**Background**

We supply pneumatic components to machine builders, who fit them to pick-and-place and transfer units in packing lines. They need a double-acting pneumatic cylinder with adjustable speed and an electrical signal at each end of travel. It goes onto existing mountings and is hosed down daily with water and neutral cleaner.

**Goals**

- Bore 40 mm, stroke 100 mm.
- At 6 bar, push 754 N and pull at least 570 N.
- Move 38 kg along the axis. The customer's guide takes side load and torque.
- Reach 1,000 mm/s both ways, with each direction's speed set separately.
- Stop the load softly at both ends without outside help, adjustable with a screwdriver.
- Signal both end positions to a 24 V controller input, at up to 0.2 A. The switching points can be moved along the body.
- Let a fitter replace piston and rod seals with hand tools.

**Constraints**

- Filtered air at 1 to 10 bar through 8 mm tube; proof pressure 15 bar.
- Interfaces to ISO 15552, size 40:
  - 205 mm between mounting faces
  - four M6 mounting threads at each end on a 38 mm square, reaching at least 16 mm deep
  - 35 d11 locating bosses, at least 4 mm long
  - rod shoulder 30 mm from the front face when retracted
  - rod thread M12 × 1.25, 24 mm long, with 13 mm flats
  - G1/4 ports
- At most 105 mm from the underside to the top of the air fittings, including the tube's bend.
- At most 2.5 kg complete.
- 3,000 a year.
- The maker is a turning and milling shop that assembles by hand. It has no welding, and its moulding tools may have one slide at most.

---

**What the standard leaves open**

The bore fixes the push: 1,257 mm² × 0.6 MPa = 754 N. The pull depends on the rod. A 20 mm rod leaves 942 mm² and 565 N, just short of 570 N. A 16 mm rod leaves 1,056 mm² and 633 N, and still has a shoulder behind the M12 thread. I take 16 mm.

Lifting 38 kg needs 373 N, about half the push and 59% of the pull. The rest covers friction and acceleration. Structural parts see 1,257 N at 10 bar, and the body has to hold 15 bar.

**Closing the tube without welding**

Daily hosing points to stainless steel outside. A square stainless body, 55 mm across and bored to 40, would weigh (3,025 − 1,257) mm² × 153 mm × 7.9 g/cm³ = 2.1 kg before caps and rod. That leaves too little of the 2.5 kg. A tube screwed into its caps stops wherever the thread ends, so ports and mounting threads would not line up.

So a plain 304 tube, 40 × 44 mm and 153 mm long, stands between two caps, with four 6 mm tie rods outside it. The rods lie on the standard's 38 mm square and clear the tube by 1.9 mm.

At 5 N m each M6 thread pulls about 5 / (0.2 × 0.006) = 4.2 kN. Four give 16.7 kN, against 1.9 kN of parting force at 15 bar. The rod's thread sees 4,200 / 20.1 = 209 MPa, and cold-drawn bar holds 400 MPa. The tube's end land, after its seal lead-in, is 186 mm² and carries 90 MPa.

**Mounting threads in the same four corners**

The tie rods occupy the places where the standard wants M6 mounting threads. A sleeve nut serves both: the rod enters from inside and the customer's screw from outside. Its head lies flush in the cap, so the screw clamps the nut to the flange instead of pulling on the tie rod. The rod ends 17 mm below the face. The first 4.5 mm is the key socket, which leaves 12.5 mm of thread for the screw.

**Guiding the rod and carrying the magnet**

The 316 rod runs in a 16 mm long sintered bronze bush in the front cap. At full extension the piston's middle is 52 mm from the bush's middle. With 0.05 mm of play the rod could tilt 0.16 mm there, but the piston's acetal wear ring allows only 0.05 mm to a side. The ring therefore bears before the rod cocks in the bush.

The piston is two equal aluminium halves, so a one-piece ring magnet fits between them. They meet at their rims round the magnet, which is not squeezed. An M8 × 1 nut at 9 N m clamps the stack with about 5.6 kN, well above the 1,056 N pull at 10 bar.

**Stopping the load**

Polyurethane buffers alone would take the whole blow in about a millimetre. I add air cushions. A 20 mm sleeve on each side of the piston enters a lip seal in the cap, and the trapped air has to leave past a needle. The sleeves work over about 18 mm at the front and 19 mm at the rear.

At an assumed mean of 10 bar the front cushion absorbs 942 mm² × 1 MPa × 18 mm = 17 J. The 6 bar drive puts in 754 N × 18 mm = 13.6 J, leaving about 3.4 J for the load. That suits 38 kg at 0.4 m/s (3.0 J) or 6 kg at 1 m/s. The full load at full speed carries 19 J, far more than these cushions take.

**Setting speed at the ports**

Throttling the supply would let a pulling load run ahead of the air. I throttle the exhaust: a check seal lets supply air in freely, and exhaust has to pass a needle over a 5 mm seat.

At 1 m/s the exhaust is 1.06 l/s going out and 1.26 l/s coming in. A 4 mm seat would do by itself, but a 4 mm elbow and 2.5 mm cross holes would lie in series with it: 1/11.4³ + 1/12.6³ + 1/19.6³ = 1/9.1³. Choked air then passes about 198 m/s × 9.1 mm² × 0.65 = 1.17 l/s, too little coming in.

So the seat is 5 mm, the elbow's passage 4.5 mm and the four cross holes over the seat 2.8 mm. Fully open, the seat leaves 17.9 mm², the elbow 15.9 mm², the cross holes 24.6 mm² and the ring round the stem 18.6 mm². Three 6 mm bores and the cap's 7 mm passage also count: 1/17.9³ + 1/15.9³ + 1/24.6³ + 1/18.6³ + 3/28.3³ + 1/38.5³ = 1/10.8³, and 10.8 mm² passes 1.39 l/s. The price is a coarser setting at low speed: the needle's first turn opens 3.7 mm², against 2.4 mm² over a 4 mm seat. Both strokes are to be timed.

An elbow pointing up would reach 96.5 mm before its tube bends, so the tube would pass 105 mm. The elbow therefore points sideways, on a body that turns round an upright stem. The highest point, a fully open needle, is 91.7 mm above the underside.

**Sensing through the wall**

Switches on the customer's load would need their own brackets and sit in the spray. The piston magnet instead trips reed contacts through the non-magnetic tube. Each contact is to be potted in a polyamide housing with an LED. An aluminium bracket on one tie rod holds it against the tube.

Each sensor has one 4 mm cable with three cores: 24 V, 0 V and signal. The resin grips 8 mm of the sheath, so a pull does not reach the solder.

**Making 3,000 a year**

- **Caps:** investment cast in 316, then turned and drilled. A front cap cut from solid would start as 55 × 55 × 51.5 mm, or 1.2 kg of steel, most of it turned to chips. Casting forms the lobes and scallops, so machining is left to the faces, fits, bores and threads.
- **Sleeve nuts:** 24,000 a year justify heading from wire with the socket formed, then drilling and tapping.
- **Round pieces:** rod, piston halves, cushion sleeves, needles and stems are turned from bar.
- **Swivels:** hot-stamped brass, because an eye with a side arm wastes bar.
- **Mouldings:** the buffer has no slide. The sensor housing has one, for its cable gland.
- **Bought:** seals, O-rings, bush, magnet, wear ring, elbows, standard nuts and screws.

**Assembly and service**

The caps get their seals, needles and pressed retainers first. The piston is stacked on the rod, greased and pushed into the tube, and the caps follow. Front sleeve nuts are locked on the tie rods beforehand. The rods pass through from the front, one of them through both sensor brackets, and the rear nuts are tightened crosswise. Sensors, flow controls and rod nut come last, in that order.

For service, the four rear nuts undo with a hexagon key while a second key holds the front ones. With the rod nut off too, this gives access to the piston, rod and cushion seals. The cushion needles' O-rings sit behind pressed retainers and are not meant to be changed.

**Check against the brief**

- **Bore, stroke, push and pull:** met: 40 mm, 100 mm, 754 N and 633 N theoretical.
- **38 kg along the axis:** met on force at 6 bar.
- **1,000 mm/s:** not shown yet. The fittings alone allow 1.39 / 1.26 = 1.10 m/s coming in and 1.39 / 1.06 = 1.31 m/s going out. The customer's tube and valve take some of that and must go into the sum, with a wider elbow if it falls short; both strokes are to be timed with them. Pulling 38 kg upwards leaves 260 N, so 1 m/s takes 19 J / 260 N = 73 of the 81 mm before the cushion, without friction or back pressure; such axes need a lighter load or more pressure. Each direction has its own needle.
- **Soft stop:** missed for 38 kg above about 0.4 m/s; such axes need outside shock absorbers, which the model doesn't have. A load descending under full pressure adds 373 N × 18 mm = 6.7 J and needs them too, or lower pressure. So does any load above 7.5 bar, where the drive alone exceeds the cushion's 942 N. The 3.4 J is an estimate to be tested. Longer cushions are no cure: at 10 bar they brake with 942 − 754 = 188 N, and 19 J would take 101 mm. Question to the buyer, to be answered before release: may these axes have outside absorbers, or run slower and at lower pressure?
- **End signals:** a reed contact for 24 V and 0.2 A, with its LED and diode, isn't in the model yet and must be chosen; switching points to be tested. Both sensors slide along the tube. An elbow may have to be swung aside to reach a clamp screw.
- **Seal replacement:** met for piston and rod seals.
- **1 to 10 bar, 15 bar proof:** tube and tie rods have ample margin by calculation: 1.5 × 40 / (2 × 2) = 15 MPa round the tube, which yields at about 205 MPa, and 16.7 kN of clamping against 1.9 kN. Leakage, and friction at 1 bar, to be tested.
- **ISO 15552 interfaces:** met as drawn: 205 mm between faces; M6 on 38 mm, 17 mm deep, with the mounting thread starting 4.5 mm below the face; bosses 34.9 mm across, 5.5 and 4 mm long; shoulder at 30 mm; M12 × 1.25 over 24 mm, including a 2.5 mm relief; 13 mm flats; G1/4 ports.
- **Height:** 91.7 mm, met as long as the elbows point sideways; they can be turned up by hand, and then the tube's bend passes 105 mm, so they still need a lock against turning.
- **Mass:** met, at about 2.04 kg from the drawn volumes; to be weighed.
- **Hosing:** to be tested. The aluminium brackets and plated brass fittings will suffer before the stainless parts. The bare brackets must be anodised or made of stainless before release, and the fittings made of stainless if their plating fails.
- **8 mm tube:** met by the elbows.
- **3,000 a year, no welding, one slide:** met by the chosen processes.

design.py (build123d, millimetres) builds the pieces and their assembly, and ends with product, the parts list, where each made piece names the folder of its shop programs. Its other words: bodies: what moves as one, the first standing still; joins: how the copies of a body hold; joints: a tree, each at 0 in the pose drawn; holds_by: the pair that keeps a setting, or hand, or load; stops: copies that meet at the end of a range; cables: drawn only; order: each copy with the way it comes from, and how far; show: about six seconds of the product at work; yearly: how many are made in a year; spec: the ratings, loads, sizes and flows of such a product; drives: what moves each axis; tools: tool points with their payload. Part 1 of 2:

FILE: design.py
"""Stainless tie-rod air cylinder, 40 x 100, with two one-way flow controls and two reed sensors."""

from math import copysign, cos, hypot, radians, sin, tan

from build123d import *


# Cylinder. A pair of sizes is (diameter, length or height); three are (diameter, from, to).
BORE = 40
STROKE = 100
BODY_L = 105 + STROKE  # ISO 15552 L8, between the mounting faces
BARREL_D = 44
BARREL_LEAD = (40.9, 1.3)  # lead-in for the seals: mouth, length; it leaves an end land of 186 mm2 for the tie rods' pull
EDGE = 0.5  # usual chamfer
SMALL_EDGE = 0.3
FINE_EDGE = 0.15
THREAD_EDGE = 0.9
DRILL_POINT = 118
G14 = (13.157, 1.337)  # ISO 228 G1/4: diameter, pitch
G18 = (9.728, 0.907)  # ISO 228 G1/8

# Caps: Z runs from the mounting face toward the barrel, Y toward the port face
CAP_W = 55
CAP_L = 26
CAP_HUB_D = 46
TIE_PITCH = 38  # ISO 15552 TG
LOBE_R = (CAP_W - TIE_PITCH) / 2
LOBE_FILLET = 3
BOSS_D = 34.9  # ISO 15552 B, 35 d11
REAR_BOSS_L = 4  # ISO 15552 VA
FRONT_BOSS_L = 5.5
NOSE_D, NOSE_L = 32.5, 17
NOSE_EDGE = 0.8
SPIGOT_D, SPIGOT_L = 39.92, 8.5
SPIGOT_END = CAP_L + SPIGOT_L
BARREL_RING = (36, 2)  # O-ring: bore, cord
SPIGOT_GROOVE = (36.8, 29, 31.7)  # diameter, from, to
CUSHION_BORE = 24
CUSHION_GROOVE = (28, 27.5, 33)
FRONT_FLOOR, REAR_FLOOR = 8.5, -1.5  # floors of the cushion bores, 2.5 clear or more at the stroke's ends
BUSH_D, BUSH_L = 20, 16  # ISO 2795 bush
BUSH_BORE = 16.05  # E7 as sold; pressed in on a sizing mandrel it closes to 16.01, H7
ROD_HOLE = 17
SEAL_BORE, SEAL_DEPTH = 24, 8.5  # housing of the rod seal
SEAL_GROOVE = (26.4, -14.65, -12.5)  # for the seal's bead, which bears 377 N at the proof pressure of 15 bar
NUT_HOLE = 9.3
NUT_SEAT_D, NUT_SEAT_DEPTH = 12, 6
PORT_IN, PORT_ASIDE = 13, -5.5  # from the mounting face, and across the cylinder
PORT_DRILL, PORT_DRILL_DEPTH, PORT_TAP_DEPTH = 11.8, 11.8, 9.5
PORT_MOUTH = 13.8
PORT_PASSAGE = 7
NEEDLE_IN, NEEDLE_ASIDE = 17, 10.8
RETAINER_D, RETAINER_L, RETAINER_HOLE = 10, 2.5, 4.2
RETAINER_DISH = (8, 1.1)  # diameter, depth
GLAND_LEAD = (0.7, 0.6)  # cone that leads a needle's O-ring into its bore: wider by, length
NEEDLE_GLAND, NEEDLE_GLAND_DEPTH = 5.5, 8.6  # the O-ring's bore lies above the thread, so the ring never meets a crest
NEEDLE_THREAD = (4, 0.5)
NEEDLE_BORE, NEEDLE_BORE_DEPTH, NEEDLE_TAP_DEPTH = 3.5, 17.3, 14.8  # the tap goes 3.7 pitches past the shut needle's thread
BLEED_D, BLEED_Y = 2, 11.6  # drilling from the chamber to the needle, and the needle's seat
SEAT_DRILL_DEPTH = 24
PRESS = 0.04  # interference of the pressed pieces; the retainer is knurled too

# Cushion needle: Z runs up from the circle that shuts the seat
NEEDLE_TIP = (1.2, -2)  # diameter, height
NEEDLE_SHANK = (2.6, 1.5)
NEEDLE_SCREW = (4.8, 8.8)  # thread from, to
NEEDLE_RELIEF_D = 3.2
NEEDLE_COLLAR = (5.4, 9.9, 13.2)  # carries the O-ring, and stops under the retainer
NEEDLE_RING = (4, 1)
NEEDLE_GROOVE = (4, 10.7, 12)
NEEDLE_HEAD = (4, 15.7)
SLOT_W, SLOT_DEPTH = 0.8, 1.2
NEEDLE_TURNS, NEEDLE_SET = 4, 1.5  # from shut to open, and as set

# Tie rods and sleeve nuts. The rods are cold-drawn bar (proof stress 400 MPa), drawn up to 5 N m, 4.2 kN each
TIE_THREAD = (6, 1)  # ISO 15552 RT
TIE_D = 6
MOUNT_DEPTH = 17  # ISO 15552 BG is 16 at least
TIE_L = BODY_L - 2 * MOUNT_DEPTH
NUT_HEAD_D, NUT_HEAD_L = 11.7, NUT_SEAT_DEPTH  # flush, so a mounting screw clamps the head to its flange and doesn't load the tie rod
NUT_SHANK_D, NUT_SHANK_L = 9, 19.5
TIE_GRIP = NUT_HEAD_L + NUT_SHANK_L - MOUNT_DEPTH
TIE_THREAD_L = (TIE_GRIP, TIE_GRIP + 2.5)  # the front nut seats on the run-out, as on a stud, and so sets the rod's place
NUT_SOCKET_AF, NUT_SOCKET_DEPTH = 6.1, 4.5

# Piston rod: Z runs from the front shoulder toward the piston
ROD_D = 16
ROD_FIT_D = 15.96  # f8
ROD_OUT = 30  # ISO 15552 WH
ROD_THREAD, ROD_THREAD_L = (12, 1.25), 24  # ISO 15552 KK, AM
ROD_RELIEF = (10.2, 2.5)  # diameter, width
ROD_LEAD = (14.6, 1.5)  # lead-in for the rod seal
FLATS_AF, FLATS_L = 13, 6  # ISO 15552 SW
FLATS_TILT = 17
ROD_NUT = (18, 6)  # ISO 4035: across flats, thickness
STUD_D, STUD_HOLE = 11.96, 12
STUD_THREAD, STUD_THREAD_L, STUD_RUN_OUT, STUD_TIP = (8, 1), 11, 2, 1.5
STUD_STEP = 2  # length of the cone from thread to seat
PISTON_NUT = (13, 6.8)  # ISO 4032, at 9 N m on threadlocker; its corners pass 2 clear of the cushion seal's lip

# Piston: Z runs outward from its middle
PISTON_D, PISTON_HALF_L = 39.2, 14
MAGNET = (32, 18, 6)  # outside, bore, thickness
MAGNET_SEAT_D, MAGNET_SEAT_L = 32.2, 3.1  # the halves meet at their rims, round the magnet, and carry the wear ring's whole width
WEAR_SEAT_D, WEAR_SEAT_L = 35.9, 4.2
WEAR_D, WEAR_BORE, WEAR_W, WEAR_GAP = 39.94, 35.94, 8, 2  # as fitted: the ring bears before the rod can cock in its bush
LIP_GROOVE = (32, 6, 12)
HUB_D, HUB_END = 23, 17
BUFFER_GROOVE = (21, PISTON_HALF_L, 15.6)
STUD_RING, STUD_RING_SEAT = (12, 1.5), (14.4, 2)
BUFFER_D, BUFFER_PAD_D, BUFFER_L, BUFFER_LIP = 31, 24.4, 4, 1.5
VENT_COUNT, VENT_W, VENT_DEPTH = 4, 2, 0.7
SLEEVE_D, SLEEVE_L, SLEEVE_FLANGE = 20, 26, 3
SLEEVE_LEAD = (17.4, 4)  # diameter, length: the nose enters 0.5 inside the lip with all play taken up
FRONT_SLEEVE_L, FRONT_LEAD_L = 24.5, 3  # its nose stays off the rod bush while the buffer gives
SLEEVE_HOLE, SLEEVE_CUP = 12.1, 16.1
SLEEVE_PILOT_L, SLEEVE_NUT_HOLE = 21, 8.4  # of the rear sleeve

# Lip seals of stock sizes, drawn free; Z runs from the heel toward the lips, but in the rod seal from the lips toward the wiper
LIP_SEAL_L, LIP_HEEL = 5.5, 2.2  # length, and thickness under the lips
LIP_SQUEEZE, LIP_TIP, LIP_ROOT = 0.8, 1.8, 3  # on the diameter
LIP_EDGE, HEEL_PLAY = 0.5, 0.6
CUSHION_SEAL_D, CUSHION_SEAL_L, CUSHION_RIDGE_D = 27, 5, 23.4
CUSHION_LIP_D, CUSHION_LIP_L = 19, 4
CUSHION_RIB_COUNT, CUSHION_RIB_D, CUSHION_RIB_W = 8, 27.7, 1.5  # they centre the seal in its groove
ROD_SEAL_HEEL, WIPER_L, BEAD_D = 3, 1.5, 26.2
DRAFT = 1

# Flow control: Z runs up from the cap's port face
PORT_WASHER = (17, 13.2, 2)
STEM_THREAD_L = 7
STEM_RELIEF = (11.2, -1.1, 0.7)  # ends the thread, so the hexagon draws down on the washer; too narrow for the washer to drop in
STEM_AF, STEM_HEX_TOP = 17, 6
STEM_CLOCK = (0, 14)  # where the hexagons come to stand
SWIVEL_D, SWIVEL_BORE = 14, 11
STEM_D = 10.92
SWIVEL_RING = (8.5, 1.5)
STEM_GROOVES = [(8.6, 7, 9), (8.6, 23.5, 25.5)]
STEM_WAISTS = [(9, 10, 12.9), (8.6, 16.6, 22.5)]  # the air's way round the stem, deeper at the outlet
CHECK_GROOVE = (8, STEM_WAISTS[0][2], 15.9)
CHECK_BACK = (10, CHECK_GROOVE[2], STEM_WAISTS[1][1])  # collar that backs the check seal
STEM_SHOULDER, STEM_TOP = 26.5, 33.5
NECK_THREAD, NECK_SCREW = (10, 0.5), (27.6, 31.2)  # for the cap: size, and from, to
NECK_D = 9.2  # under and over that thread
STEM_INLET_D, STEM_INLET_TOP = 6, 12
SEAT_D = 5  # fully open, the fitting passes the exhaust of both strokes at 1 m/s
FLOW_GLAND, FLOW_GLAND_FLOOR = 6.5, 26.7  # the O-ring's bore lies above the thread
FLOW_THREAD, FLOW_TAP_END = (6, 0.5), 19.5  # the tap goes 3.3 pitches past the shut needle's thread
FLOW_BORE, FLOW_BORE_FLOOR = 5.5, 16.4
CROSS_HOLES = (2.5, 11.3), (2.8, 18.05)  # diameter, height: four holes under the check seal, four over the seat
SWIVEL_RELIEF, RELIEF_RAMP = (11.8, 11, 16), 30  # undercut, from the swivel's foot: the upper O-ring passes the outlet's edge untouched
SWIVEL_PLAY = 0.1  # at each end
SWIVEL_L = STEM_SHOULDER - STEM_HEX_TOP - 2 * SWIVEL_PLAY
OUTLET_D, OUTLET_L, OUTLET_Z = 13, 20, 19
OUTLET_BLEND = 1.5
OUTLET_DRILL, OUTLET_DRILL_DEPTH, OUTLET_TAP_DEPTH, OUTLET_PASSAGE = 8.8, 9.5, 8, 6
OUTLET_MOUTH = 10.2
STEM_CAP_L, STEM_CAP_HOLE, STEM_CAP_EDGE = 8, 5.2, 1.2
STEM_CAP_DEPTH = STEM_TOP - STEM_SHOULDER
STEM_CAP_BORE, STEM_CAP_TAP_DEPTH = 9.5, 6.2

# Check seal, a miniature nitrile U-cup: it opens at 0.2 bar and holds 15 bar the other way. Z runs from the heel toward the lip
CHECK_BORE, CHECK_SLEEVE_D, CHECK_SEAL_L = 7.7, 8.4, 2.8
CHECK_HEEL_D = 9.3
CHECK_ROOT = (8.7, 0.9)  # inside of the lip
CHECK_EDGE = (11.2, 2.2)
CHECK_TIP, CHECK_TIP_BORE = (11, 2.4), 10.4

# Flow needle: Z runs up from the circle that shuts the seat
FLOW_TIP = (1.5, -3.5)
FLOW_SHANK = (5.2, 0.2)
FLOW_SCREW = (4.9, 9.8)
FLOW_RELIEF_D = 5.2
FLOW_COLLAR = (6.4, 10.9, 13.7)  # carries the O-ring, and stops under the cap
FLOW_RING = (5, 1)
FLOW_GROOVE = (5, 11.6, 12.9)
FLOW_HEAD = (5, 17)
FLOW_TURNS, FLOW_SET = 7, 3

# Elbow for 8/6 tube, bare of tube and union nut: Z runs out from the face of its hexagon
ELBOW_WASHER = (13.5, 9.8, 1.5)
ELBOW_THREAD_L, ELBOW_INLET, ELBOW_PASSAGE = 7, 6, 4.5
ELBOW_AF, ELBOW_HEX_L = 13, 7
ELBOW_D, ELBOW_Z, ELBOW_CORNER = 10.7, 13.5, 4.5
NIPPLE = [(10.5, 0), (10.5, 6.5), (8.5, 7.2), (8.5, 8), (10, 8.7), (10, 11), (8, 11.7), (8.6, 12.5), (8.6, 13.5),
          (5.9, 15), (5.9, 18.5), (6.8, 19.5), (6.8, 20.5), (5.5, 22.5)]  # collar, thread, neck and barb

# Sensor: X runs toward its cable, Z away from the barrel
SENSOR_L, SENSOR_W, SENSOR_H = 28, 6.4, 6.2
SENSOR_END_X, SENSOR_TILT = 36.5, 20  # cable end from mid-barrel; angle from upright
SENSOR_WALL, SENSOR_EDGE = 0.8, 0.6
SENSOR_LEDGE = 0.3
DIMPLE_D, DIMPLE_DEPTH, DIMPLE_PAD = 3.2, 0.5, (4, 0.4)  # for the set screw's tip, and the pad under it
GLAND_D, GLAND_L = 5.6, 3
CABLE_D, CORE_D = 4, 0.9
CABLE_HOLE, SHEATH_X = 4.2, -5  # the sheath ends here, and the resin grips and seals 8 of it
LED_X, WINDOW_D = -8.5, 2.6
BOARD_L, BOARD_W, BOARD_T = 21, 4.6, 0.8
BOARD_X, BOARD_Z = -16.5, 1.8  # its middle and underside
WIRE_PADS = [(9.45, y) for y in (1.25, -1.25, 0)]  # brown, blue and black, on the board
WIRE_HOLE, SOLDER_TIP = 0.6, (1.2, 1.2)
BOND_LINE = 0.05
LEAD_L, LEAD_SPREAD = 25, 5  # stripped ends for the controller's terminals

# Sensor bracket: X runs across the cylinder, Y up, both from the tie rod
BRACKET_W, BRACKET_X = 13, 57
EYE_D = 6.2  # closed round the tie rod, so that it can't spread or drop off
BRACKET_BACK, BRACKET_TOP, BRACKET_FOOT = 6.5, 10, -8
BRACKET_SHOULDER, BRACKET_CROWN = 2, 3.5  # the back slants from this Y to this X
BRACKET_RELIEF, HEEL_R, HEEL_ANGLE = 0.3, 0.8, 33  # it clears the barrel except at a round heel
BRACKET_ARM, ROOF_PLAY, SIDE_PLAY = 4, 0.5, 0.1  # the sensor's slot is milled
BRACKET_LIP, BRACKET_LIP_L = 2.4, 3
BRACKET_EDGE, BRACKET_CORNER = 0.5, 2
CLAMP_SCREW, HOLD_SCREW = (4, 8), (3, 5)  # diameter, length; with a locking patch, at 0.5 and 0.05 N m

# Places
AXIS_Z = CAP_W / 2
FACE_X = BODY_L / 2
BARREL_L = BODY_L - 2 * CAP_L
PISTON_X = STROKE / 2
SHOULDER_X = -FACE_X - ROD_OUT
ROD_L = PISTON_X - HUB_END - SLEEVE_FLANGE - SHOULDER_X
STUD_L = SLEEVE_FLANGE + 2 * HUB_END + SLEEVE_L + PISTON_NUT[1] + STUD_TIP
PORT_X = FACE_X - PORT_IN
NEEDLE_X = FACE_X - NEEDLE_IN
DIMPLE_X = SENSOR_END_X - BRACKET_X
SENSOR_RANGE = [SENSOR_END_X + SENSOR_L - BARREL_L / 2, 2 * (SENSOR_END_X - GLAND_L)]  # from its cap to the other sensor
STANDING = (Align.CENTER, Align.CENTER, Align.MIN)
HANGING = (Align.CENTER, Align.CENTER, Align.MAX)


def point_length(d):
    """Length of a drill's point."""
    return d / 2 / tan(radians(DRILL_POINT / 2))


NEEDLE_THREAD_TOP = NEEDLE_GLAND_DEPTH + point_length(NEEDLE_GLAND - NEEDLE_THREAD[0])
NEEDLE_SEAT_DEPTH = NEEDLE_BORE_DEPTH + point_length(NEEDLE_BORE - BLEED_D)
FLOW_SEAT_Z = FLOW_BORE_FLOOR - point_length(FLOW_BORE - SEAT_D)


def half_section(points, plane=Plane.XZ):
    """Half section of a round piece, from (diameter, height) points."""
    with BuildSketch(plane) as section:
        Polygon(*[(d / 2, z) for d, z in points], align=None)
    return section.sketch


def groove(outer, sizes):
    """Half section of a groove (diameter, from, to) that opens toward the diameter outer."""
    d, start, end = sizes
    return half_section([(d, start), (outer, start), (outer, end), (d, end)])


def lead_in(d, edge=EDGE):
    """Mouth of a hole, as (diameter, depth) points."""
    return [(0, 0), (d + 2 * edge, 0), (d, edge)]


def gland_mouth(d, z, way):
    """Lead-in of an O-ring's bore, whose mouth is at z; way is 1 or -1, into the bore."""
    return [(d + GLAND_LEAD[0], z), (d, z + way * GLAND_LEAD[1])]


def hexagon(af, plane=Plane.XY):
    with BuildSketch(plane) as section:
        RegularPolygon(af / 2, 6, major_radius=False)
    return section.sketch


def hex_blank(af, start, end):
    """Half section that chamfers both ends of a hexagon at 30 degrees."""
    corners = af / cos(radians(30)) + 0.2
    drop = (corners - af + 0.2) / 2 * tan(radians(30))
    return half_section([(0, start), (af - 0.2, start), (corners, start + drop), (corners, end - drop), (af - 0.2, end), (0, end)])


def cap_outline():
    """Hub, four corner lobes and the flat port face."""
    with BuildSketch() as outline:
        Circle(CAP_HUB_D / 2)
        with GridLocations(TIE_PITCH, TIE_PITCH, 2, 2):
            Circle(LOBE_R)
        with Locations((0, TIE_PITCH / 2)):
            Rectangle(TIE_PITCH, 2 * LOBE_R)
        roots = [v for v in outline.vertices() if abs(hypot(v.X, v.Y) - CAP_HUB_D / 2) < 0.01 and abs(v.X * v.Y) > 1]
        fillet(roots, LOBE_FILLET)
    return outline.sketch


SPIGOT = [(SPIGOT_D, CAP_L), (SPIGOT_D, SPIGOT_END - EDGE), (SPIGOT_D - 2 * EDGE, SPIGOT_END)]
CUSHION_MOUTH = [(CUSHION_BORE + 2 * SMALL_EDGE, SPIGOT_END), (CUSHION_BORE, SPIGOT_END - SMALL_EDGE)]
FRONT_BOSS = [(NOSE_D - 2 * NOSE_EDGE, -NOSE_L), (NOSE_D, -NOSE_L + NOSE_EDGE), (NOSE_D, -FRONT_BOSS_L),
              (BOSS_D - 2 * NOSE_EDGE, -FRONT_BOSS_L), (BOSS_D, -FRONT_BOSS_L + NOSE_EDGE), (BOSS_D, 0)]
REAR_BOSS = [(BOSS_D - 2 * EDGE, -REAR_BOSS_L), (BOSS_D, -REAR_BOSS_L + EDGE), (BOSS_D, 0)]
BUSH_SEAT = [(CUSHION_BORE, FRONT_FLOOR), (BUSH_D + 2 * EDGE, FRONT_FLOOR), (BUSH_D, FRONT_FLOOR - EDGE),
             (BUSH_D, FRONT_FLOOR - BUSH_L), (ROD_HOLE, FRONT_FLOOR - BUSH_L)]
SEAL_SEAT = [(SEAL_BORE + 2 * EDGE, -NOSE_L), (SEAL_BORE, -NOSE_L + 2 * EDGE), (SEAL_BORE, SEAL_DEPTH - NOSE_L), (ROD_HOLE, SEAL_DEPTH - NOSE_L)]


def cap(boss, inside, side):
    """What both caps share. side: 1 at the front and -1 at the rear, so that their ports line up."""
    port = Plane((side * PORT_ASIDE, CAP_W / 2, PORT_IN), x_dir=(1, 0, 0), z_dir=(0, 0, -1))
    needle = Plane((side * NEEDLE_ASIDE, CAP_W / 2, NEEDLE_IN), x_dir=(1, 0, 0), z_dir=(0, 0, -1))
    port_hole = [(0, 0), (PORT_MOUTH, 0), (G14[0], (PORT_MOUTH - G14[0]) / 2), (G14[0], PORT_TAP_DEPTH), (PORT_DRILL, PORT_TAP_DEPTH),
                 (PORT_DRILL, PORT_DRILL_DEPTH), (PORT_PASSAGE, PORT_DRILL_DEPTH + point_length(PORT_DRILL - PORT_PASSAGE)),
                 (PORT_PASSAGE, CAP_W / 2), (0, CAP_W / 2)]
    needle_hole = [*lead_in(RETAINER_D, SMALL_EDGE), (RETAINER_D, RETAINER_L), *gland_mouth(NEEDLE_GLAND, RETAINER_L, 1), (NEEDLE_GLAND, NEEDLE_GLAND_DEPTH),
                   (NEEDLE_THREAD[0], NEEDLE_THREAD_TOP), (NEEDLE_THREAD[0], NEEDLE_TAP_DEPTH),
                   (NEEDLE_BORE, NEEDLE_TAP_DEPTH), (NEEDLE_BORE, NEEDLE_BORE_DEPTH), (BLEED_D, NEEDLE_SEAT_DEPTH),
                   (BLEED_D, SEAT_DRILL_DEPTH), (0, SEAT_DRILL_DEPTH + point_length(BLEED_D))]
    with BuildPart() as part:
        extrude(cap_outline(), amount=CAP_L)
        chamfer(part.edges().group_by(Axis.Z)[0] + part.edges().group_by(Axis.Z)[-1], EDGE)
        revolve(half_section([(0, boss[0][1]), *boss, (0, 0)]))
        revolve(half_section([(0, CAP_L), *SPIGOT, (0, SPIGOT_END)]))
        revolve(groove(BORE, SPIGOT_GROOVE), mode=Mode.SUBTRACT)
        revolve(half_section([(0, SPIGOT_END), *CUSHION_MOUTH, *inside, (0, inside[-1][1])]), mode=Mode.SUBTRACT)
        revolve(groove(CUSHION_BORE, CUSHION_GROOVE), mode=Mode.SUBTRACT)
        with Locations(Plane.XY.reverse()), GridLocations(TIE_PITCH, TIE_PITCH, 2, 2):
            CounterBoreHole(NUT_HOLE / 2, NUT_SEAT_D / 2, NUT_SEAT_DEPTH, CAP_L)
            CounterSinkHole(NUT_HOLE / 2, NUT_SEAT_D / 2 + SMALL_EDGE, CAP_L, 90)
        with Locations((0, 0, CAP_L)), GridLocations(TIE_PITCH, TIE_PITCH, 2, 2):
            Cone(NUT_HOLE / 2, NUT_HOLE / 2 + SMALL_EDGE, SMALL_EDGE, align=HANGING, mode=Mode.SUBTRACT)
        for plane, hole in ((port, port_hole), (needle, needle_hole)):
            revolve(half_section(hole, plane), Axis(plane.origin, plane.y_dir), mode=Mode.SUBTRACT)
        with Locations((side * NEEDLE_ASIDE, BLEED_Y, SPIGOT_END)):
            Cylinder(BLEED_D / 2, SPIGOT_END - NEEDLE_IN, align=HANGING, mode=Mode.SUBTRACT)
    return part.part


def make_front_cap():
    with BuildPart() as part:
        add(cap(FRONT_BOSS, BUSH_SEAT + SEAL_SEAT[::-1], 1))
        revolve(groove(SEAL_BORE, SEAL_GROOVE), mode=Mode.SUBTRACT)
    return part.part


def make_rear_cap():
    return cap(REAR_BOSS, [(CUSHION_BORE, REAR_FLOOR)], -1)


def make_barrel():
    mouth, lead = BARREL_LEAD
    with BuildPart() as part:
        Cylinder(BARREL_D / 2, BARREL_L, align=STANDING)
        chamfer(part.edges().filter_by(GeomType.CIRCLE), FINE_EDGE)
        revolve(half_section([(0, 0), (mouth, 0), (BORE, lead), (BORE, BARREL_L - lead), (mouth, BARREL_L), (0, BARREL_L)]), mode=Mode.SUBTRACT)
    return part.part


def make_tie_rod():
    with BuildPart() as part:
        Cylinder(TIE_D / 2, TIE_L, align=STANDING)
        chamfer(part.edges().filter_by(GeomType.CIRCLE), EDGE)
    return part.part


SLEEVE_NUT = [(NUT_SHANK_D - 2 * EDGE, -NUT_SHANK_L), (NUT_SHANK_D, EDGE - NUT_SHANK_L), (NUT_SHANK_D, 0), (NUT_HEAD_D, 0),
              (NUT_HEAD_D, NUT_HEAD_L - SMALL_EDGE), (NUT_HEAD_D - 2 * SMALL_EDGE, NUT_HEAD_L)]


def make_sleeve_nut():
    """Draws the tie rod tight, and its thread is the cylinder's mounting thread."""
    with BuildPart() as part:
        revolve(half_section([(0, -NUT_SHANK_L), *SLEEVE_NUT, (0, NUT_HEAD_L)]))
        extrude(hexagon(NUT_SOCKET_AF, Plane.XY.offset(NUT_HEAD_L)), amount=-NUT_SOCKET_DEPTH, mode=Mode.SUBTRACT)
        with Locations(Plane.XY.offset(-NUT_SHANK_L).reverse()):
            CounterSinkHole(TIE_THREAD[0] / 2, TIE_THREAD[0] / 2 + SMALL_EDGE, counter_sink_angle=90)
    return part.part


def needle_outline(tip, shank, thread_d, screw, collar, head):
    """From the tip over the thread to the collar and the slotted head."""
    d, start, end = collar
    return [tip, shank, (shank[0], screw[0] - (thread_d - shank[0]) / 2), (thread_d, screw[0]),
            (thread_d, start + FINE_EDGE - (d - thread_d) / 2), (d, start + FINE_EDGE), (d, end - FINE_EDGE), (d - 2 * FINE_EDGE, end),
            (head[0], end), (head[0], head[1] - SMALL_EDGE), (head[0] - 2 * SMALL_EDGE, head[1])]


CUSHION_NEEDLE = needle_outline(NEEDLE_TIP, NEEDLE_SHANK, NEEDLE_THREAD[0], NEEDLE_SCREW, NEEDLE_COLLAR, NEEDLE_HEAD)
FLOW_NEEDLE = needle_outline(FLOW_TIP, FLOW_SHANK, FLOW_THREAD[0], FLOW_SCREW, FLOW_COLLAR, FLOW_HEAD)
NEEDLE_RELIEF = (NEEDLE_RELIEF_D, NEEDLE_SCREW[1], NEEDLE_COLLAR[1])
FLOW_RELIEF = (FLOW_RELIEF_D, FLOW_SCREW[1], FLOW_COLLAR[1])


def needle(outline, relief, ring_groove):
    top = outline[-1][1]
    across = max(d for d, z in outline)
    with BuildPart() as part:
        revolve(half_section([(0, outline[0][1]), *outline, (0, top)]))
        for sizes in (relief, ring_groove):
            revolve(groove(across, sizes), mode=Mode.SUBTRACT)
        with Locations((0, 0, top)):
            Box(across, SLOT_W, SLOT_DEPTH, align=HANGING, mode=Mode.SUBTRACT)
    return part.part


def make_cushion_needle():
    return needle(CUSHION_NEEDLE, NEEDLE_RELIEF, NEEDLE_GROOVE)


def make_flow_needle():
    return needle(FLOW_NEEDLE, FLOW_RELIEF, FLOW_GROOVE)


def make_needle_retainer():
    """Keeps the cushion needle from being screwed out under pressure."""
    d = RETAINER_D + PRESS
    with BuildPart() as part:
        revolve(half_section([(RETAINER_HOLE, 0), (d - 2 * SMALL_EDGE, 0), (d, SMALL_EDGE), (d, RETAINER_L), (RETAINER_DISH[0], RETAINER_L),
                              (RETAINER_HOLE, RETAINER_L - RETAINER_DISH[1])]))
    return part.part


ROD_FRONT = [(ROD_THREAD[0] - 2 * THREAD_EDGE, -ROD_THREAD_L), (ROD_THREAD[0], THREAD_EDGE - ROD_THREAD_L), (ROD_THREAD[0], 0),
             (ROD_LEAD[0], 0), (ROD_FIT_D, ROD_LEAD[1])]
SEAT_END = ROD_L + STUD_L - STUD_THREAD_L - STUD_RUN_OUT
ROD_REAR = [(STUD_THREAD[0] - 2 * THREAD_EDGE, ROD_L + STUD_L), (STUD_THREAD[0], ROD_L + STUD_L - THREAD_EDGE), (STUD_THREAD[0], SEAT_END),
            (STUD_D, SEAT_END - STUD_STEP), (STUD_D, ROD_L),
            (ROD_FIT_D - 2 * EDGE, ROD_L), (ROD_FIT_D, ROD_L - EDGE)]


def make_piston_rod():
    with BuildPart() as part:
        revolve(half_section([(0, -ROD_THREAD_L), *ROD_FRONT, *ROD_REAR[::-1], (0, ROD_L + STUD_L)]))
        revolve(groove(ROD_THREAD[0], (ROD_RELIEF[0], -ROD_RELIEF[1], 0)), mode=Mode.SUBTRACT)
        with BuildSketch():
            with GridLocations(0, FLATS_AF + ROD_D, 1, 2):
                Rectangle(ROD_D, ROD_D)
        extrude(amount=FLATS_L, mode=Mode.SUBTRACT)
    return part.part


PISTON_RIM = [(WEAR_SEAT_D - 2 * FINE_EDGE, 0), (WEAR_SEAT_D, FINE_EDGE), (WEAR_SEAT_D, WEAR_SEAT_L), (PISTON_D, WEAR_SEAT_L)]
MAGNET_POCKET = [(MAGNET_SEAT_D + 2 * SMALL_EDGE, 0), (MAGNET_SEAT_D, SMALL_EDGE), (MAGNET_SEAT_D, MAGNET_SEAT_L),
                 (STUD_HOLE + 2 * SMALL_EDGE, MAGNET_SEAT_L), (STUD_HOLE, MAGNET_SEAT_L + SMALL_EDGE)]
PISTON_OUTER = [(HUB_D - 2 * EDGE, HUB_END), (HUB_D, HUB_END - EDGE), (HUB_D, PISTON_HALF_L), (PISTON_D - 2 * EDGE, PISTON_HALF_L), (PISTON_D, PISTON_HALF_L - EDGE)]
PISTON_BORE = [(STUD_RING_SEAT[0] + 2 * SMALL_EDGE, HUB_END), (STUD_RING_SEAT[0], HUB_END - SMALL_EDGE), (STUD_RING_SEAT[0], HUB_END - STUD_RING_SEAT[1]),
               (STUD_HOLE, HUB_END - STUD_RING_SEAT[1])]


def make_piston_half():
    with BuildPart() as part:
        revolve(half_section([*MAGNET_POCKET[::-1], *PISTON_RIM, *PISTON_OUTER[::-1], *PISTON_BORE]))
        revolve(groove(PISTON_D, LIP_GROOVE), mode=Mode.SUBTRACT)
        revolve(groove(HUB_D, BUFFER_GROOVE), mode=Mode.SUBTRACT)
    return part.part


FRONT_SLEEVE = [(SLEEVE_LEAD[0], FRONT_SLEEVE_L), (SLEEVE_D, FRONT_SLEEVE_L - FRONT_LEAD_L), (SLEEVE_D, 0)]
REAR_SLEEVE = [(SLEEVE_LEAD[0], SLEEVE_L), (SLEEVE_D, SLEEVE_L - SLEEVE_LEAD[1]), (SLEEVE_D, 0)]


def make_front_sleeve():
    """Slides over the rod; its flange is clamped between the rod's shoulder and the piston."""
    with BuildPart() as part:
        revolve(half_section([*FRONT_SLEEVE, (SLEEVE_HOLE, 0), (SLEEVE_HOLE, SLEEVE_FLANGE), (SLEEVE_CUP, SLEEVE_FLANGE),
                              (SLEEVE_CUP, FRONT_SLEEVE_L - SMALL_EDGE), (SLEEVE_CUP + 2 * SMALL_EDGE, FRONT_SLEEVE_L)]))
    return part.part


def make_rear_sleeve():
    """Centred on the piston's seat; the nut bears on its nose."""
    with BuildPart() as part:
        revolve(half_section([*REAR_SLEEVE, (SLEEVE_HOLE + 2 * SMALL_EDGE, 0), (SLEEVE_HOLE, SMALL_EDGE), (SLEEVE_HOLE, SLEEVE_PILOT_L),
                              (SLEEVE_NUT_HOLE, SLEEVE_PILOT_L + point_length(SLEEVE_HOLE - SLEEVE_NUT_HOLE)), (SLEEVE_NUT_HOLE, SLEEVE_L)]))
    return part.part


def make_wear_ring():
    with BuildPart() as part:
        Cylinder(WEAR_D / 2, WEAR_W)
        chamfer(part.edges().filter_by(GeomType.CIRCLE), SMALL_EDGE)
        Hole(WEAR_BORE / 2)
        Box(BORE, WEAR_GAP, WEAR_W, align=(Align.MAX, Align.CENTER, Align.CENTER), mode=Mode.SUBTRACT)
    return part.part


def lip(seat, way, root_z, tip_z):
    """A lip that bears on the diameter seat, outward (way 1) or inward (-1): its edge, its tip, and its root in the seal's hollow."""
    edge, tip = seat + way * LIP_SQUEEZE, seat + way * LIP_SQUEEZE / 2
    return [(edge, tip_z - copysign(LIP_EDGE, tip_z - root_z)), (tip, tip_z), (tip - way * LIP_TIP, tip_z), (seat - way * LIP_ROOT, root_z)]


PISTON_LIPS = lip(BORE, 1, LIP_HEEL, LIP_SEAL_L), lip(LIP_GROOVE[0], -1, LIP_HEEL, LIP_SEAL_L)
PISTON_SEAL = [(LIP_GROOVE[0] + 0.1, 0), (BORE - HEEL_PLAY - 0.1, 0), (BORE - HEEL_PLAY, LIP_HEEL), *PISTON_LIPS[0], *PISTON_LIPS[1][::-1], (LIP_GROOVE[0], LIP_HEEL)]
CHECK_SEAL = [(CHECK_BORE, 0), (CHECK_HEEL_D, 0), CHECK_EDGE, CHECK_TIP, (CHECK_TIP_BORE, CHECK_TIP[1]), CHECK_ROOT,
              (CHECK_SLEEVE_D + 0.1, CHECK_ROOT[1]), (CHECK_SLEEVE_D, CHECK_SEAL_L), (CHECK_BORE, CHECK_SEAL_L)]
CUSHION_SEAL = [(SLEEVE_D + LIP_TIP, 0), (CUSHION_SEAL_D - 0.2, 0), (CUSHION_SEAL_D, CUSHION_SEAL_L), (CUSHION_RIDGE_D, CUSHION_SEAL_L),
                (CUSHION_RIDGE_D - 0.2, LIP_HEEL), (CUSHION_RIDGE_D - LIP_SQUEEZE, LIP_HEEL), (CUSHION_LIP_D + LIP_TIP, CUSHION_LIP_L),
                (CUSHION_LIP_D + 0.2, CUSHION_LIP_L), (CUSHION_LIP_D, CUSHION_LIP_L - LIP_EDGE)]
BEAD = [SEAL_DEPTH - NOSE_L - z for z in (SEAL_GROOVE[2], SEAL_GROOVE[1])]  # the groove, from the floor of the seal's housing
BEAD_CROWN, WIPER_ROOT = (BEAD_D, BEAD[0] + LIP_SQUEEZE), (ROD_D + LIP_SQUEEZE / 2, BEAD[0])
ROD_SEAL = [*lip(ROD_D, -1, ROD_SEAL_HEEL, 0), *lip(SEAL_BORE, 1, ROD_SEAL_HEEL, 0)[::-1], (SEAL_BORE, BEAD[0]), BEAD_CROWN, (BEAD_D, BEAD[1]),
            (SEAL_BORE - 0.1, BEAD[1]), (SEAL_BORE - 0.2, SEAL_DEPTH - WIPER_L), (ROD_D + LIP_ROOT + 1, SEAL_DEPTH - WIPER_L),
            (ROD_D + LIP_TIP - LIP_SQUEEZE / 2, SEAL_DEPTH), (ROD_D - LIP_SQUEEZE / 2, SEAL_DEPTH), WIPER_ROOT]
BUFFER = [(BUFFER_GROOVE[0], 0), (BUFFER_D, 0), (BUFFER_D - 0.4, BUFFER_L), (BUFFER_PAD_D + 0.4, BUFFER_L), (BUFFER_PAD_D, BUFFER_LIP), (BUFFER_GROOVE[0], BUFFER_LIP)]


def ring(points):
    with BuildPart() as part:
        revolve(half_section(points))
    return part.part


def vented_ring(points):
    """A ring with channels across its top face, so that air passes when that face bears."""
    with BuildPart() as part:
        revolve(half_section(points))
        with BuildSketch(Plane.XY.offset(max(z for d, z in points))):
            with PolarLocations(BORE / 4, VENT_COUNT, start_angle=45):
                Rectangle(BORE / 3, VENT_W)
        extrude(amount=-VENT_DEPTH, mode=Mode.SUBTRACT)
    return part.part


def make_piston_seal():
    return ring(PISTON_SEAL)


def make_rod_seal():
    """Sealing lip inward, wiper outward, and a bead that snaps into the boss."""
    return ring(ROD_SEAL)


def make_cushion_seal():
    """Floats in its groove: exhaust seats its heel, and supply air lifts it and passes round it."""
    with BuildPart() as part:
        with BuildSketch():
            Circle(CUSHION_RIB_D / 2)
            Circle(CUSHION_SEAL_D / 2 - EDGE, mode=Mode.SUBTRACT)
            with PolarLocations(CUSHION_SEAL_D / 2, CUSHION_RIB_COUNT, start_angle=180 / CUSHION_RIB_COUNT):
                Rectangle(2 * CUSHION_RIB_W, CUSHION_RIB_W, mode=Mode.INTERSECT)
        extrude(amount=CUSHION_SEAL_L - VENT_DEPTH)
        add(vented_ring(CUSHION_SEAL))
    return part.part


def make_buffer():
    return vented_ring(BUFFER)


def make_check_seal():
    """Supply air folds its lip in; exhaust spreads it, and has to pass the needle."""
    return ring(CHECK_SEAL)


NECK_FLANK = (NECK_THREAD[0] - NECK_D) / 2
STEM_NECK = [(NECK_D - 2 * FINE_EDGE, STEM_TOP), (NECK_D, STEM_TOP - FINE_EDGE), (NECK_D, NECK_SCREW[1] + NECK_FLANK), (NECK_THREAD[0], NECK_SCREW[1]),
             (NECK_THREAD[0], STEM_SHOULDER - SMALL_EDGE + (STEM_D - NECK_THREAD[0]) / 2), (STEM_D, STEM_SHOULDER - SMALL_EDGE), (STEM_D, STEM_HEX_TOP)]
NECK_RELIEF = (NECK_D, STEM_SHOULDER, NECK_SCREW[0])
FLOW_THREAD_TOP = FLOW_GLAND_FLOOR - (FLOW_GLAND - FLOW_THREAD[0]) / 2
STEM_GLAND = [*gland_mouth(FLOW_GLAND, STEM_TOP, -1), (FLOW_GLAND, FLOW_GLAND_FLOOR), (FLOW_THREAD[0], FLOW_THREAD_TOP)]
STEM_FOOT = [(G14[0] - 2 * THREAD_EDGE, -STEM_THREAD_L), (G14[0], THREAD_EDGE - STEM_THREAD_L), (G14[0], PORT_WASHER[2])]


def make_flow_stem():
    way = [(0, -STEM_THREAD_L), (STEM_INLET_D, -STEM_THREAD_L), (STEM_INLET_D, STEM_INLET_TOP), (SEAT_D, STEM_INLET_TOP + point_length(STEM_INLET_D - SEAT_D)),
           (SEAT_D, FLOW_SEAT_Z), (FLOW_BORE, FLOW_BORE_FLOOR), (FLOW_BORE, FLOW_TAP_END), (FLOW_THREAD[0], FLOW_TAP_END), *STEM_GLAND[::-1], (0, STEM_TOP)]
    with BuildPart() as part:
        extrude(hexagon(STEM_AF, Plane.XY.offset(PORT_WASHER[2])), amount=STEM_HEX_TOP - PORT_WASHER[2])
        revolve(hex_blank(STEM_AF, PORT_WASHER[2], STEM_HEX_TOP), mode=Mode.INTERSECT)
        revolve(half_section([(0, -STEM_THREAD_L), *STEM_FOOT, *STEM_NECK[::-1], (0, STEM_TOP)]))
        revolve(groove(G14[0], STEM_RELIEF), mode=Mode.SUBTRACT)
        for sizes in [NECK_RELIEF, *STEM_GROOVES, *STEM_WAISTS, CHECK_BACK, CHECK_GROOVE]:
            revolve(groove(SWIVEL_BORE, sizes), mode=Mode.SUBTRACT)
        revolve(half_section(way), mode=Mode.SUBTRACT)
        with BuildSketch(Plane.XZ, Plane.YZ):
            for d, z in CROSS_HOLES:
                with Locations((0, z)):
                    Circle(d / 2)
        extrude(amount=STEM_D, both=True, mode=Mode.SUBTRACT)
    return part.part


OUTLET_UP = OUTLET_Z - STEM_HEX_TOP - SWIVEL_PLAY


def swivel_body(foot, top, reach):
    """Upright eye and outlet arm, blended where they meet."""
    with BuildPart() as part:
        with Locations((0, 0, foot)):
            Cylinder(SWIVEL_D / 2, top - foot, rotation=(0, 0, 180), align=STANDING)
        with BuildSketch(Plane.YZ):
            with Locations((0, OUTLET_UP)):
                Circle(OUTLET_D / 2)
        extrude(amount=reach)
        fillet(part.edges().filter_by(GeomType.BSPLINE), OUTLET_BLEND)
    return part.part


def make_flow_swivel():
    face = Plane((OUTLET_L, 0, OUTLET_UP), x_dir=(0, 1, 0), z_dir=(0, 0, 1))
    outlet = [(0, 0), (OUTLET_MOUTH, 0), (G18[0], (OUTLET_MOUTH - G18[0]) / 2), (G18[0], OUTLET_TAP_DEPTH), (OUTLET_DRILL, OUTLET_TAP_DEPTH), (OUTLET_DRILL, OUTLET_DRILL_DEPTH),
              (OUTLET_PASSAGE, OUTLET_DRILL_DEPTH + point_length(OUTLET_DRILL - OUTLET_PASSAGE)), (OUTLET_PASSAGE, OUTLET_L), (0, OUTLET_L)]
    d, start, end = SWIVEL_RELIEF
    ramp = (d - SWIVEL_BORE) / 2 / tan(radians(RELIEF_RAMP))
    relief = [(SWIVEL_BORE, start - ramp), (d, start), (d, end), (SWIVEL_BORE, end + ramp)]
    with BuildPart() as part:
        add(swivel_body(0, SWIVEL_L, OUTLET_L))
        revolve(half_section([*lead_in(SWIVEL_BORE), *relief, (SWIVEL_BORE, SWIVEL_L - EDGE), (SWIVEL_BORE + 2 * EDGE, SWIVEL_L), (0, SWIVEL_L)]), mode=Mode.SUBTRACT)
        revolve(half_section(outlet, face), Axis(face.origin, face.y_dir), mode=Mode.SUBTRACT)
    return part.part


def make_stem_cap():
    """Screwed down on the stem's end: it holds the swivel on, and stops the needle."""
    with BuildPart() as part:
        Cylinder(SWIVEL_D / 2, STEM_CAP_L, align=STANDING)
        chamfer(part.edges().sort_by(Axis.Z)[-1], STEM_CAP_EDGE)
        chamfer(part.edges().sort_by(Axis.Z)[0], SMALL_EDGE)
        revolve(half_section([*lead_in(NECK_THREAD[0], FINE_EDGE), (NECK_THREAD[0], STEM_CAP_TAP_DEPTH), (STEM_CAP_BORE, STEM_CAP_TAP_DEPTH),
                              (STEM_CAP_BORE, STEM_CAP_DEPTH), (STEM_CAP_HOLE, STEM_CAP_DEPTH), (STEM_CAP_HOLE, STEM_CAP_L), (0, STEM_CAP_L)]), mode=Mode.SUBTRACT)
    return part.part


def make_elbow():
    corner = Plane((0, 0, ELBOW_Z), x_dir=(0, 1, 0), z_dir=(0, 0, -1))
    along = Axis(corner.origin, corner.y_dir)
    with BuildPart() as part:
        extrude(hexagon(ELBOW_AF), amount=ELBOW_HEX_L)
        revolve(hex_blank(ELBOW_AF, 0, ELBOW_HEX_L), mode=Mode.INTERSECT)
        revolve(half_section([(0, -ELBOW_THREAD_L), (G18[0] - 2 * EDGE, -ELBOW_THREAD_L), (G18[0], EDGE - ELBOW_THREAD_L), (G18[0], 0), (0, 0)]))
        with BuildPart():
            Cylinder(ELBOW_D / 2, ELBOW_Z + ELBOW_D / 2 + SMALL_EDGE, align=STANDING)
            fillet(edges().sort_by(Axis.Z)[-1], ELBOW_CORNER)
        revolve(half_section([(0, 0), *NIPPLE, (0, NIPPLE[-1][1])], corner), along)
        with Locations((0, 0, -ELBOW_THREAD_L)):
            Cylinder(ELBOW_INLET / 2, ELBOW_THREAD_L + ELBOW_Z + ELBOW_INLET / 2, align=STANDING, mode=Mode.SUBTRACT)
        with BuildSketch(Plane.YZ):
            with Locations((0, ELBOW_Z)):
                Circle(ELBOW_PASSAGE / 2)
        extrude(amount=NIPPLE[-1][1], mode=Mode.SUBTRACT)
    return part.part


BOARD_TOP = BOARD_Z + BOARD_T
GLAND_AXIS = Plane.YZ.shift_origin((0, 0, SENSOR_H / 2))


def sensor_room():
    """Inside of the sensor's housing: a wide step for the board, a narrower one for its parts, and a bay for the cable's end."""
    room_l, bay_l, height = SENSOR_L - 2 * SENSOR_WALL, -SHEATH_X - SENSOR_WALL + EDGE, SENSOR_H - SENSOR_WALL
    with BuildPart() as part:
        for length, ledge, top in ((room_l, 0, BOARD_TOP), (room_l - SENSOR_LEDGE, SENSOR_LEDGE, height), (bay_l, 0, height)):
            with BuildSketch():
                with Locations((-SENSOR_WALL, 0)):
                    Rectangle(length, SENSOR_W - 2 * (SENSOR_WALL + ledge), align=(Align.MAX, Align.CENTER))
            extrude(amount=top, taper=DRAFT / 2)
        fillet(part.edges().group_by(Axis.Z)[-1].filter_by(lambda e: e.length > 1), SMALL_EDGE)
        with Locations((DIMPLE_X, 0, height)):
            Box(DIMPLE_PAD[0], SENSOR_W, DIMPLE_PAD[1], align=HANGING, mode=Mode.SUBTRACT)
    return part.part


def make_sensor_housing():
    with BuildPart() as part:
        with BuildSketch():
            Rectangle(SENSOR_L, SENSOR_W, align=(Align.MAX, Align.CENTER))
        extrude(amount=SENSOR_H, taper=DRAFT / 2)
        fillet(part.edges().filter_by(Axis.X).group_by(Axis.Z)[-1], SENSOR_EDGE)
        with BuildSketch(GLAND_AXIS.offset(-EDGE)):
            Circle(GLAND_D / 2)
        extrude(amount=GLAND_L + EDGE, taper=DRAFT / 2)
        add(sensor_room(), mode=Mode.SUBTRACT)
        with BuildSketch(GLAND_AXIS.offset(GLAND_L)):
            Circle(CABLE_HOLE / 2)
        extrude(amount=-GLAND_L - 2 * SENSOR_WALL, mode=Mode.SUBTRACT)
        with Locations((LED_X, 0, SENSOR_H)):
            Cylinder(WINDOW_D / 2, 2 * SENSOR_WALL, align=HANGING, mode=Mode.SUBTRACT)
        with Locations((DIMPLE_X, 0, SENSOR_H)):
            Cylinder(DIMPLE_D / 2, DIMPLE_DEPTH, align=HANGING, mode=Mode.SUBTRACT)
    return part.part


def make_sensor_board():
    with BuildPart() as part:
        with BuildSketch():
            Rectangle(BOARD_L, BOARD_W)
            with Locations(*WIRE_PADS):
                Circle(WIRE_HOLE / 2, mode=Mode.SUBTRACT)
        extrude(amount=BOARD_T)
    return part.part


def make_sensor_potting():
    """Clear resin, through which the LED shines."""
    with BuildPart() as part:
        add(sensor_room())
        with BuildSketch(GLAND_AXIS.offset(GLAND_L)):
            Circle(CABLE_HOLE / 2)
        extrude(amount=-GLAND_L - 2 * SENSOR_WALL)
        with BuildSketch(GLAND_AXIS.offset(GLAND_L)):
            Circle(CABLE_D / 2)
        extrude(amount=SHEATH_X - GLAND_L, mode=Mode.SUBTRACT)
        with Locations((BOARD_X + BOARD_L / 2 + BOND_LINE, 0, BOARD_Z - BOND_LINE)):
            Box(SENSOR_L, SENSOR_W, SENSOR_H, align=(Align.MAX, Align.CENTER, Align.MIN), mode=Mode.SUBTRACT)
        with BuildSketch(GLAND_AXIS.offset(SHEATH_X)):
            with Locations(*[(y, 0) for x, y in WIRE_PADS]):
                Circle((CORE_D + 2 * BOND_LINE) / 2)
        extrude(amount=BOARD_X - SHEATH_X, mode=Mode.SUBTRACT)
        with Locations((BOARD_X, 0, BOARD_Z)), Locations(*WIRE_PADS):
            Cylinder(SOLDER_TIP[0] / 2, SOLDER_TIP[1], align=HANGING, mode=Mode.SUBTRACT)
    return part.part


def make_led_lens():
    with BuildPart() as part:
        Cylinder(WINDOW_D / 2 - 0.03, SENSOR_WALL + SMALL_EDGE, align=STANDING)
        fillet(part.edges().sort_by(Axis.Z)[-1], SMALL_EDGE)
        Cylinder(WINDOW_D / 2 + SMALL_EDGE, SMALL_EDGE, align=HANGING)
    return part.part


def on_sensor(across, radius):
    """A point of the bracket's section, given across the sensor and from the cylinder's axis."""
    a = radians(SENSOR_TILT)
    return (across * cos(a) + radius * sin(a) - TIE_PITCH / 2, radius * cos(a) - across * sin(a) - TIE_PITCH / 2)


SENSOR_TOP_R = BARREL_D / 2 + SENSOR_H
ROOF_R = SENSOR_TOP_R + ROOF_PLAY
ARM_TOP_R = ROOF_R + BRACKET_ARM
SLOT_HALF = SENSOR_W / 2 + SIDE_PLAY
EYE_Y = (EYE_D - TIE_D) / 2  # the clamp screw draws the eye up against the tie rod


def bracket_section(slot):
    """A block round the tie rod with a heel on the barrel, and an arm over the sensor. slot: half the width between the arm's cheeks."""
    arm_root = (on_sensor(0, ARM_TOP_R)[1] - BRACKET_TOP) / sin(radians(SENSOR_TILT))
    outside, lip_r = -SLOT_HALF - BRACKET_LIP, SENSOR_TOP_R - BRACKET_LIP_L
    with BuildSketch() as section:
        Polygon((BRACKET_BACK, BRACKET_FOOT), (BRACKET_BACK, BRACKET_SHOULDER), (BRACKET_CROWN, BRACKET_TOP), on_sensor(arm_root, ARM_TOP_R),
                on_sensor(outside, ARM_TOP_R), on_sensor(outside, lip_r), on_sensor(-slot, lip_r),
                on_sensor(-slot, ROOF_R), on_sensor(slot, ROOF_R), on_sensor(slot, BARREL_D / 2 - 1), (-BRACKET_BACK, BRACKET_FOOT), align=None)
        with Locations((-TIE_PITCH / 2, -TIE_PITCH / 2)):
            Circle(BARREL_D / 2 + BRACKET_RELIEF, mode=Mode.SUBTRACT)
        fillet(section.vertices().filter_by(lambda v: v.X > EYE_D / 2), BRACKET_CORNER)
        fillet(section.vertices().filter_by(lambda v: v.X < 1), BRACKET_EDGE)
        with Locations((-TIE_PITCH / 2, -TIE_PITCH / 2)), PolarLocations(BARREL_D / 2 + HEEL_R, 1, HEEL_ANGLE):
            Circle(HEEL_R)
    return section.sketch


def make_sensor_bracket():
    arm = Plane((*on_sensor(0, ARM_TOP_R), 0), z_dir=(sin(radians(SENSOR_TILT)), cos(radians(SENSOR_TILT)), 0))
    with BuildPart() as part:
        extrude(bracket_section(SLOT_HALF), amount=BRACKET_W / 2, both=True)
        with Locations(*[Plane((0, EYE_Y, side * BRACKET_W / 2), z_dir=(0, 0, side)) for side in (1, -1)]):
            CounterSinkHole(EYE_D / 2, EYE_D / 2 + SMALL_EDGE, BRACKET_W, 90)
        with Locations(Plane((0, BRACKET_TOP, 0), z_dir=(0, 1, 0))):
            Cylinder(CLAMP_SCREW[0] / 2, BRACKET_TOP - 1, align=HANGING, mode=Mode.SUBTRACT)
        with Locations(arm):
            Cylinder(HOLD_SCREW[0] / 2, BRACKET_ARM + 1, align=HANGING, mode=Mode.SUBTRACT)
    return part.part


def make_o_ring(bore, cord):
    with BuildPart() as part:
        Torus((bore + cord) / 2, cord / 2)
    return part.part


def make_washer(outside, bore, thickness):
    with BuildPart() as part:
        Cylinder(outside / 2, thickness, align=STANDING)
        Hole(bore / 2)
    return part.part


def make_bush():
    with BuildPart() as part:
        Cylinder((BUSH_D + PRESS) / 2, BUSH_L, align=STANDING)
        Hole(BUSH_BORE / 2)
        chamfer(part.edges().filter_by(GeomType.CIRCLE), EDGE)
    return part.part


def make_nut(d, af, thickness):
    with BuildPart() as part:
        extrude(hexagon(af), amount=thickness)
        revolve(hex_blank(af, 0, thickness), mode=Mode.INTERSECT)
        Hole(d / 2)
    return part.part

def make_button_screw(d, length):
    with BuildPart() as part:
        with BuildSketch(Plane.XZ):
            with BuildLine():
                Polyline((0.4 * d, 0.55 * d), (0, 0.55 * d), (0, -length), (0.39 * d, -length), (d / 2, 0.12 * d - length), (d / 2, 0), (0.95 * d, 0), (0.95 * d, 0.08 * d))
                RadiusArc((0.4 * d, 0.55 * d), (0.95 * d, 0.08 * d), d)
            make_face()
        revolve()
        extrude(hexagon(0.625 * d, Plane.XY.offset(0.55 * d)), amount=-0.33 * d, mode=Mode.SUBTRACT)
    return part.part


def make_set_screw(d, length):
    with BuildPart() as part:
        Cylinder(d / 2, length, align=HANGING)
        chamfer(part.edges().sort_by(Axis.Z)[0], 0.12 * d)
        extrude(hexagon(d / 2), amount=-d / 2, mode=Mode.SUBTRACT)
    return part.part


def middle(sizes):
    return (sizes[1] + sizes[2]) / 2


def frame(origin, x_dir, z_dir):
    return Plane(origin, x_dir=x_dir, z_dir=z_dir).location


# Each pair is front, rear
ENDS = (-1, 1)
TOP_Z = AXIS_Z + CAP_W / 2
CORNERS = [(y * TIE_PITCH / 2, AXIS_Z + z * TIE_PITCH / 2) for y in (1, -1) for z in (1, -1)]
CAPS = [frame((end * FACE_X, 0, AXIS_Z), (0, -end, 0), (-end, 0, 0)) for end in ENDS]
HALVES = [frame((PISTON_X, 0, AXIS_Z), (0, end, 0), (end, 0, 0)) for end in ENDS]
ROD = frame((SHOULDER_X, 0, AXIS_Z), (0, 1, 0), (1, 0, 0)) * Rot(Z=FLATS_TILT)
NEEDLE_LIFT, FLOW_LIFT = NEEDLE_SET * NEEDLE_THREAD[1], FLOW_SET * FLOW_THREAD[1]
NEEDLES = [Pos(end * NEEDLE_X, NEEDLE_ASIDE, TOP_Z - NEEDLE_SEAT_DEPTH + NEEDLE_LIFT) * Rot(Z=end * 30) for end in ENDS]
PORTS = [frame((end * PORT_X, PORT_ASIDE, TOP_Z), (-end, 0, 0), (0, 0, 1)) for end in ENDS]
FLOW_NEEDLES = [port * Pos(Z=FLOW_SEAT_Z + FLOW_LIFT) * Rot(Z=60) for port in PORTS]
OUTLETS = [frame((end * (PORT_X - OUTLET_L), PORT_ASIDE, TOP_Z + OUTLET_Z), (0, 1, 0), (-end, 0, 0)) for end in ENDS]
SENSOR_UP = (0, sin(radians(SENSOR_TILT)), cos(radians(SENSOR_TILT)))
SENSORS = [frame(Vector(end * SENSOR_END_X, 0, AXIS_Z) + Vector(SENSOR_UP) * BARREL_D / 2, (-end, 0, 0), SENSOR_UP) for end in ENDS]
FLIP = Rot(X=180)

CABLE_WAYS = [[(-27, 9.5, 51), (-19.5, 15, 53), (-16, 26, 54), (-16.5, 38, 54), (-23, 49, 53), (-33, 57, 52), (-46, 61, 50), (-63, 62, 46),
               (-82, 63, 41), (-96, 66.5, 35), (-115, 75.5, 27), (-140, 86, 18), (-160, 95, 11), (-180, 103, 7)],
              [(27, 9.5, 51), (20.5, 16, 53), (18, 26.5, 54), (20.5, 39, 53), (27.5, 52, 51), (38.5, 68, 48), (52.5, 86, 44), (68.5, 101.5, 37),
               (88, 116, 27), (108, 128, 16)]]
CURL = 4  # so many points of each way go along with the sensor
CABLE_ENDS = [frame((-198, 110, 4), (0, 0, 1), (-cos(radians(22)), sin(radians(22)), 0)),
              frame((137, 142, 4), (0, 0, 1), (cos(radians(22)), sin(radians(22)), 0))]

if __name__ == "__main__":
    sleeve_nut, tie_rod, piston_half, piston_seal, buffer = make_sleeve_nut(), make_tie_rod(), make_piston_half(), make_piston_seal(), make_buffer()
    cushion_seal, cushion_needle, needle_retainer = make_cushion_seal(), make_cushion_needle(), make_needle_retainer()
    flow_stem, flow_swivel, flow_needle, stem_cap, check_seal = make_flow_stem(), make_flow_swivel(), make_flow_needle(), make_stem_cap(), make_check_seal()
    sensor_housing, sensor_board, sensor_bracket, elbow = make_sensor_housing(), make_sensor_board(), make_sensor_bracket(), make_elbow()
    assembly = Compound(children=[
        frame((-BARREL_L / 2, 0, AXIS_Z), (0, 1, 0), (1, 0, 0)) * make_barrel(),  # Barrel-1
        CAPS[0] * make_front_cap(),  # Front cap-1
        CAPS[1] * make_rear_cap(),  # Rear cap-1
        *[frame((-TIE_L / 2, y, z), (0, 1, 0), (1, 0, 0)) * tie_rod for y, z in CORNERS],  # Tie rod
        *[frame((end * (FACE_X - NUT_SEAT_DEPTH), y, z), (0, 1, 0), (end, 0, 0)) * sleeve_nut for end in ENDS for y, z in CORNERS],  # Sleeve nut
        *[at * Pos(Z=middle(SPIGOT_GROOVE)) * make_o_ring(*BARREL_RING) for at in CAPS],  # Barrel O-ring
        *[at * Pos(Z=CUSHION_GROOVE[1]) * cushion_seal for at in CAPS],  # Cushion seal
        CAPS[0] * Pos(Z=FRONT_FLOOR - BUSH_L) * make_bush(),  # Rod bush-1
        CAPS[0] * Pos(Z=SEAL_DEPTH - NOSE_L) * FLIP * make_rod_seal(),  # Rod seal-1
        *[at * cushion_needle for at in NEEDLES],  # Cushion needle
        *[at * Pos(Z=middle(NEEDLE_GROOVE)) * make_o_ring(*NEEDLE_RING) for at in NEEDLES],  # Cushion needle O-ring
        *[Pos(end * NEEDLE_X, NEEDLE_ASIDE, TOP_Z - RETAINER_L) * needle_retainer for end in ENDS],  # Needle retainer
        ROD * make_piston_rod(),  # Piston rod-1
        ROD * Pos(Z=-ROD_NUT[1]) * make_nut(ROD_THREAD[0], *ROD_NUT),  # Rod nut-1
        *[at * piston_half for at in HALVES],  # Piston half
        *[at * Pos(Z=LIP_GROOVE[1]) * piston_seal for at in HALVES],  # Piston seal
        *[at * Pos(Z=PISTON_HALF_L) * buffer for at in HALVES],  # Buffer
        *[at * Pos(Z=HUB_END - STUD_RING_SEAT[1] / 2) * make_o_ring(*STUD_RING) for at in HALVES],  # Piston O-ring
        HALVES[0] * Pos(Z=-MAGNET[2] / 2) * make_washer(*MAGNET),  # Magnet ring-1
        HALVES[0] * make_wear_ring(),  # Wear ring-1
        HALVES[0] * Pos(Z=HUB_END) * make_front_sleeve(),  # Front sleeve-1
        HALVES[1] * Pos(Z=HUB_END) * make_rear_sleeve(),  # Rear sleeve-1
        HALVES[1] * Pos(Z=HUB_END + SLEEVE_L) * make_nut(STUD_THREAD[0], *PISTON_NUT),  # Piston nut-1
        *[at * make_washer(*PORT_WASHER) for at in PORTS],  # Port washer
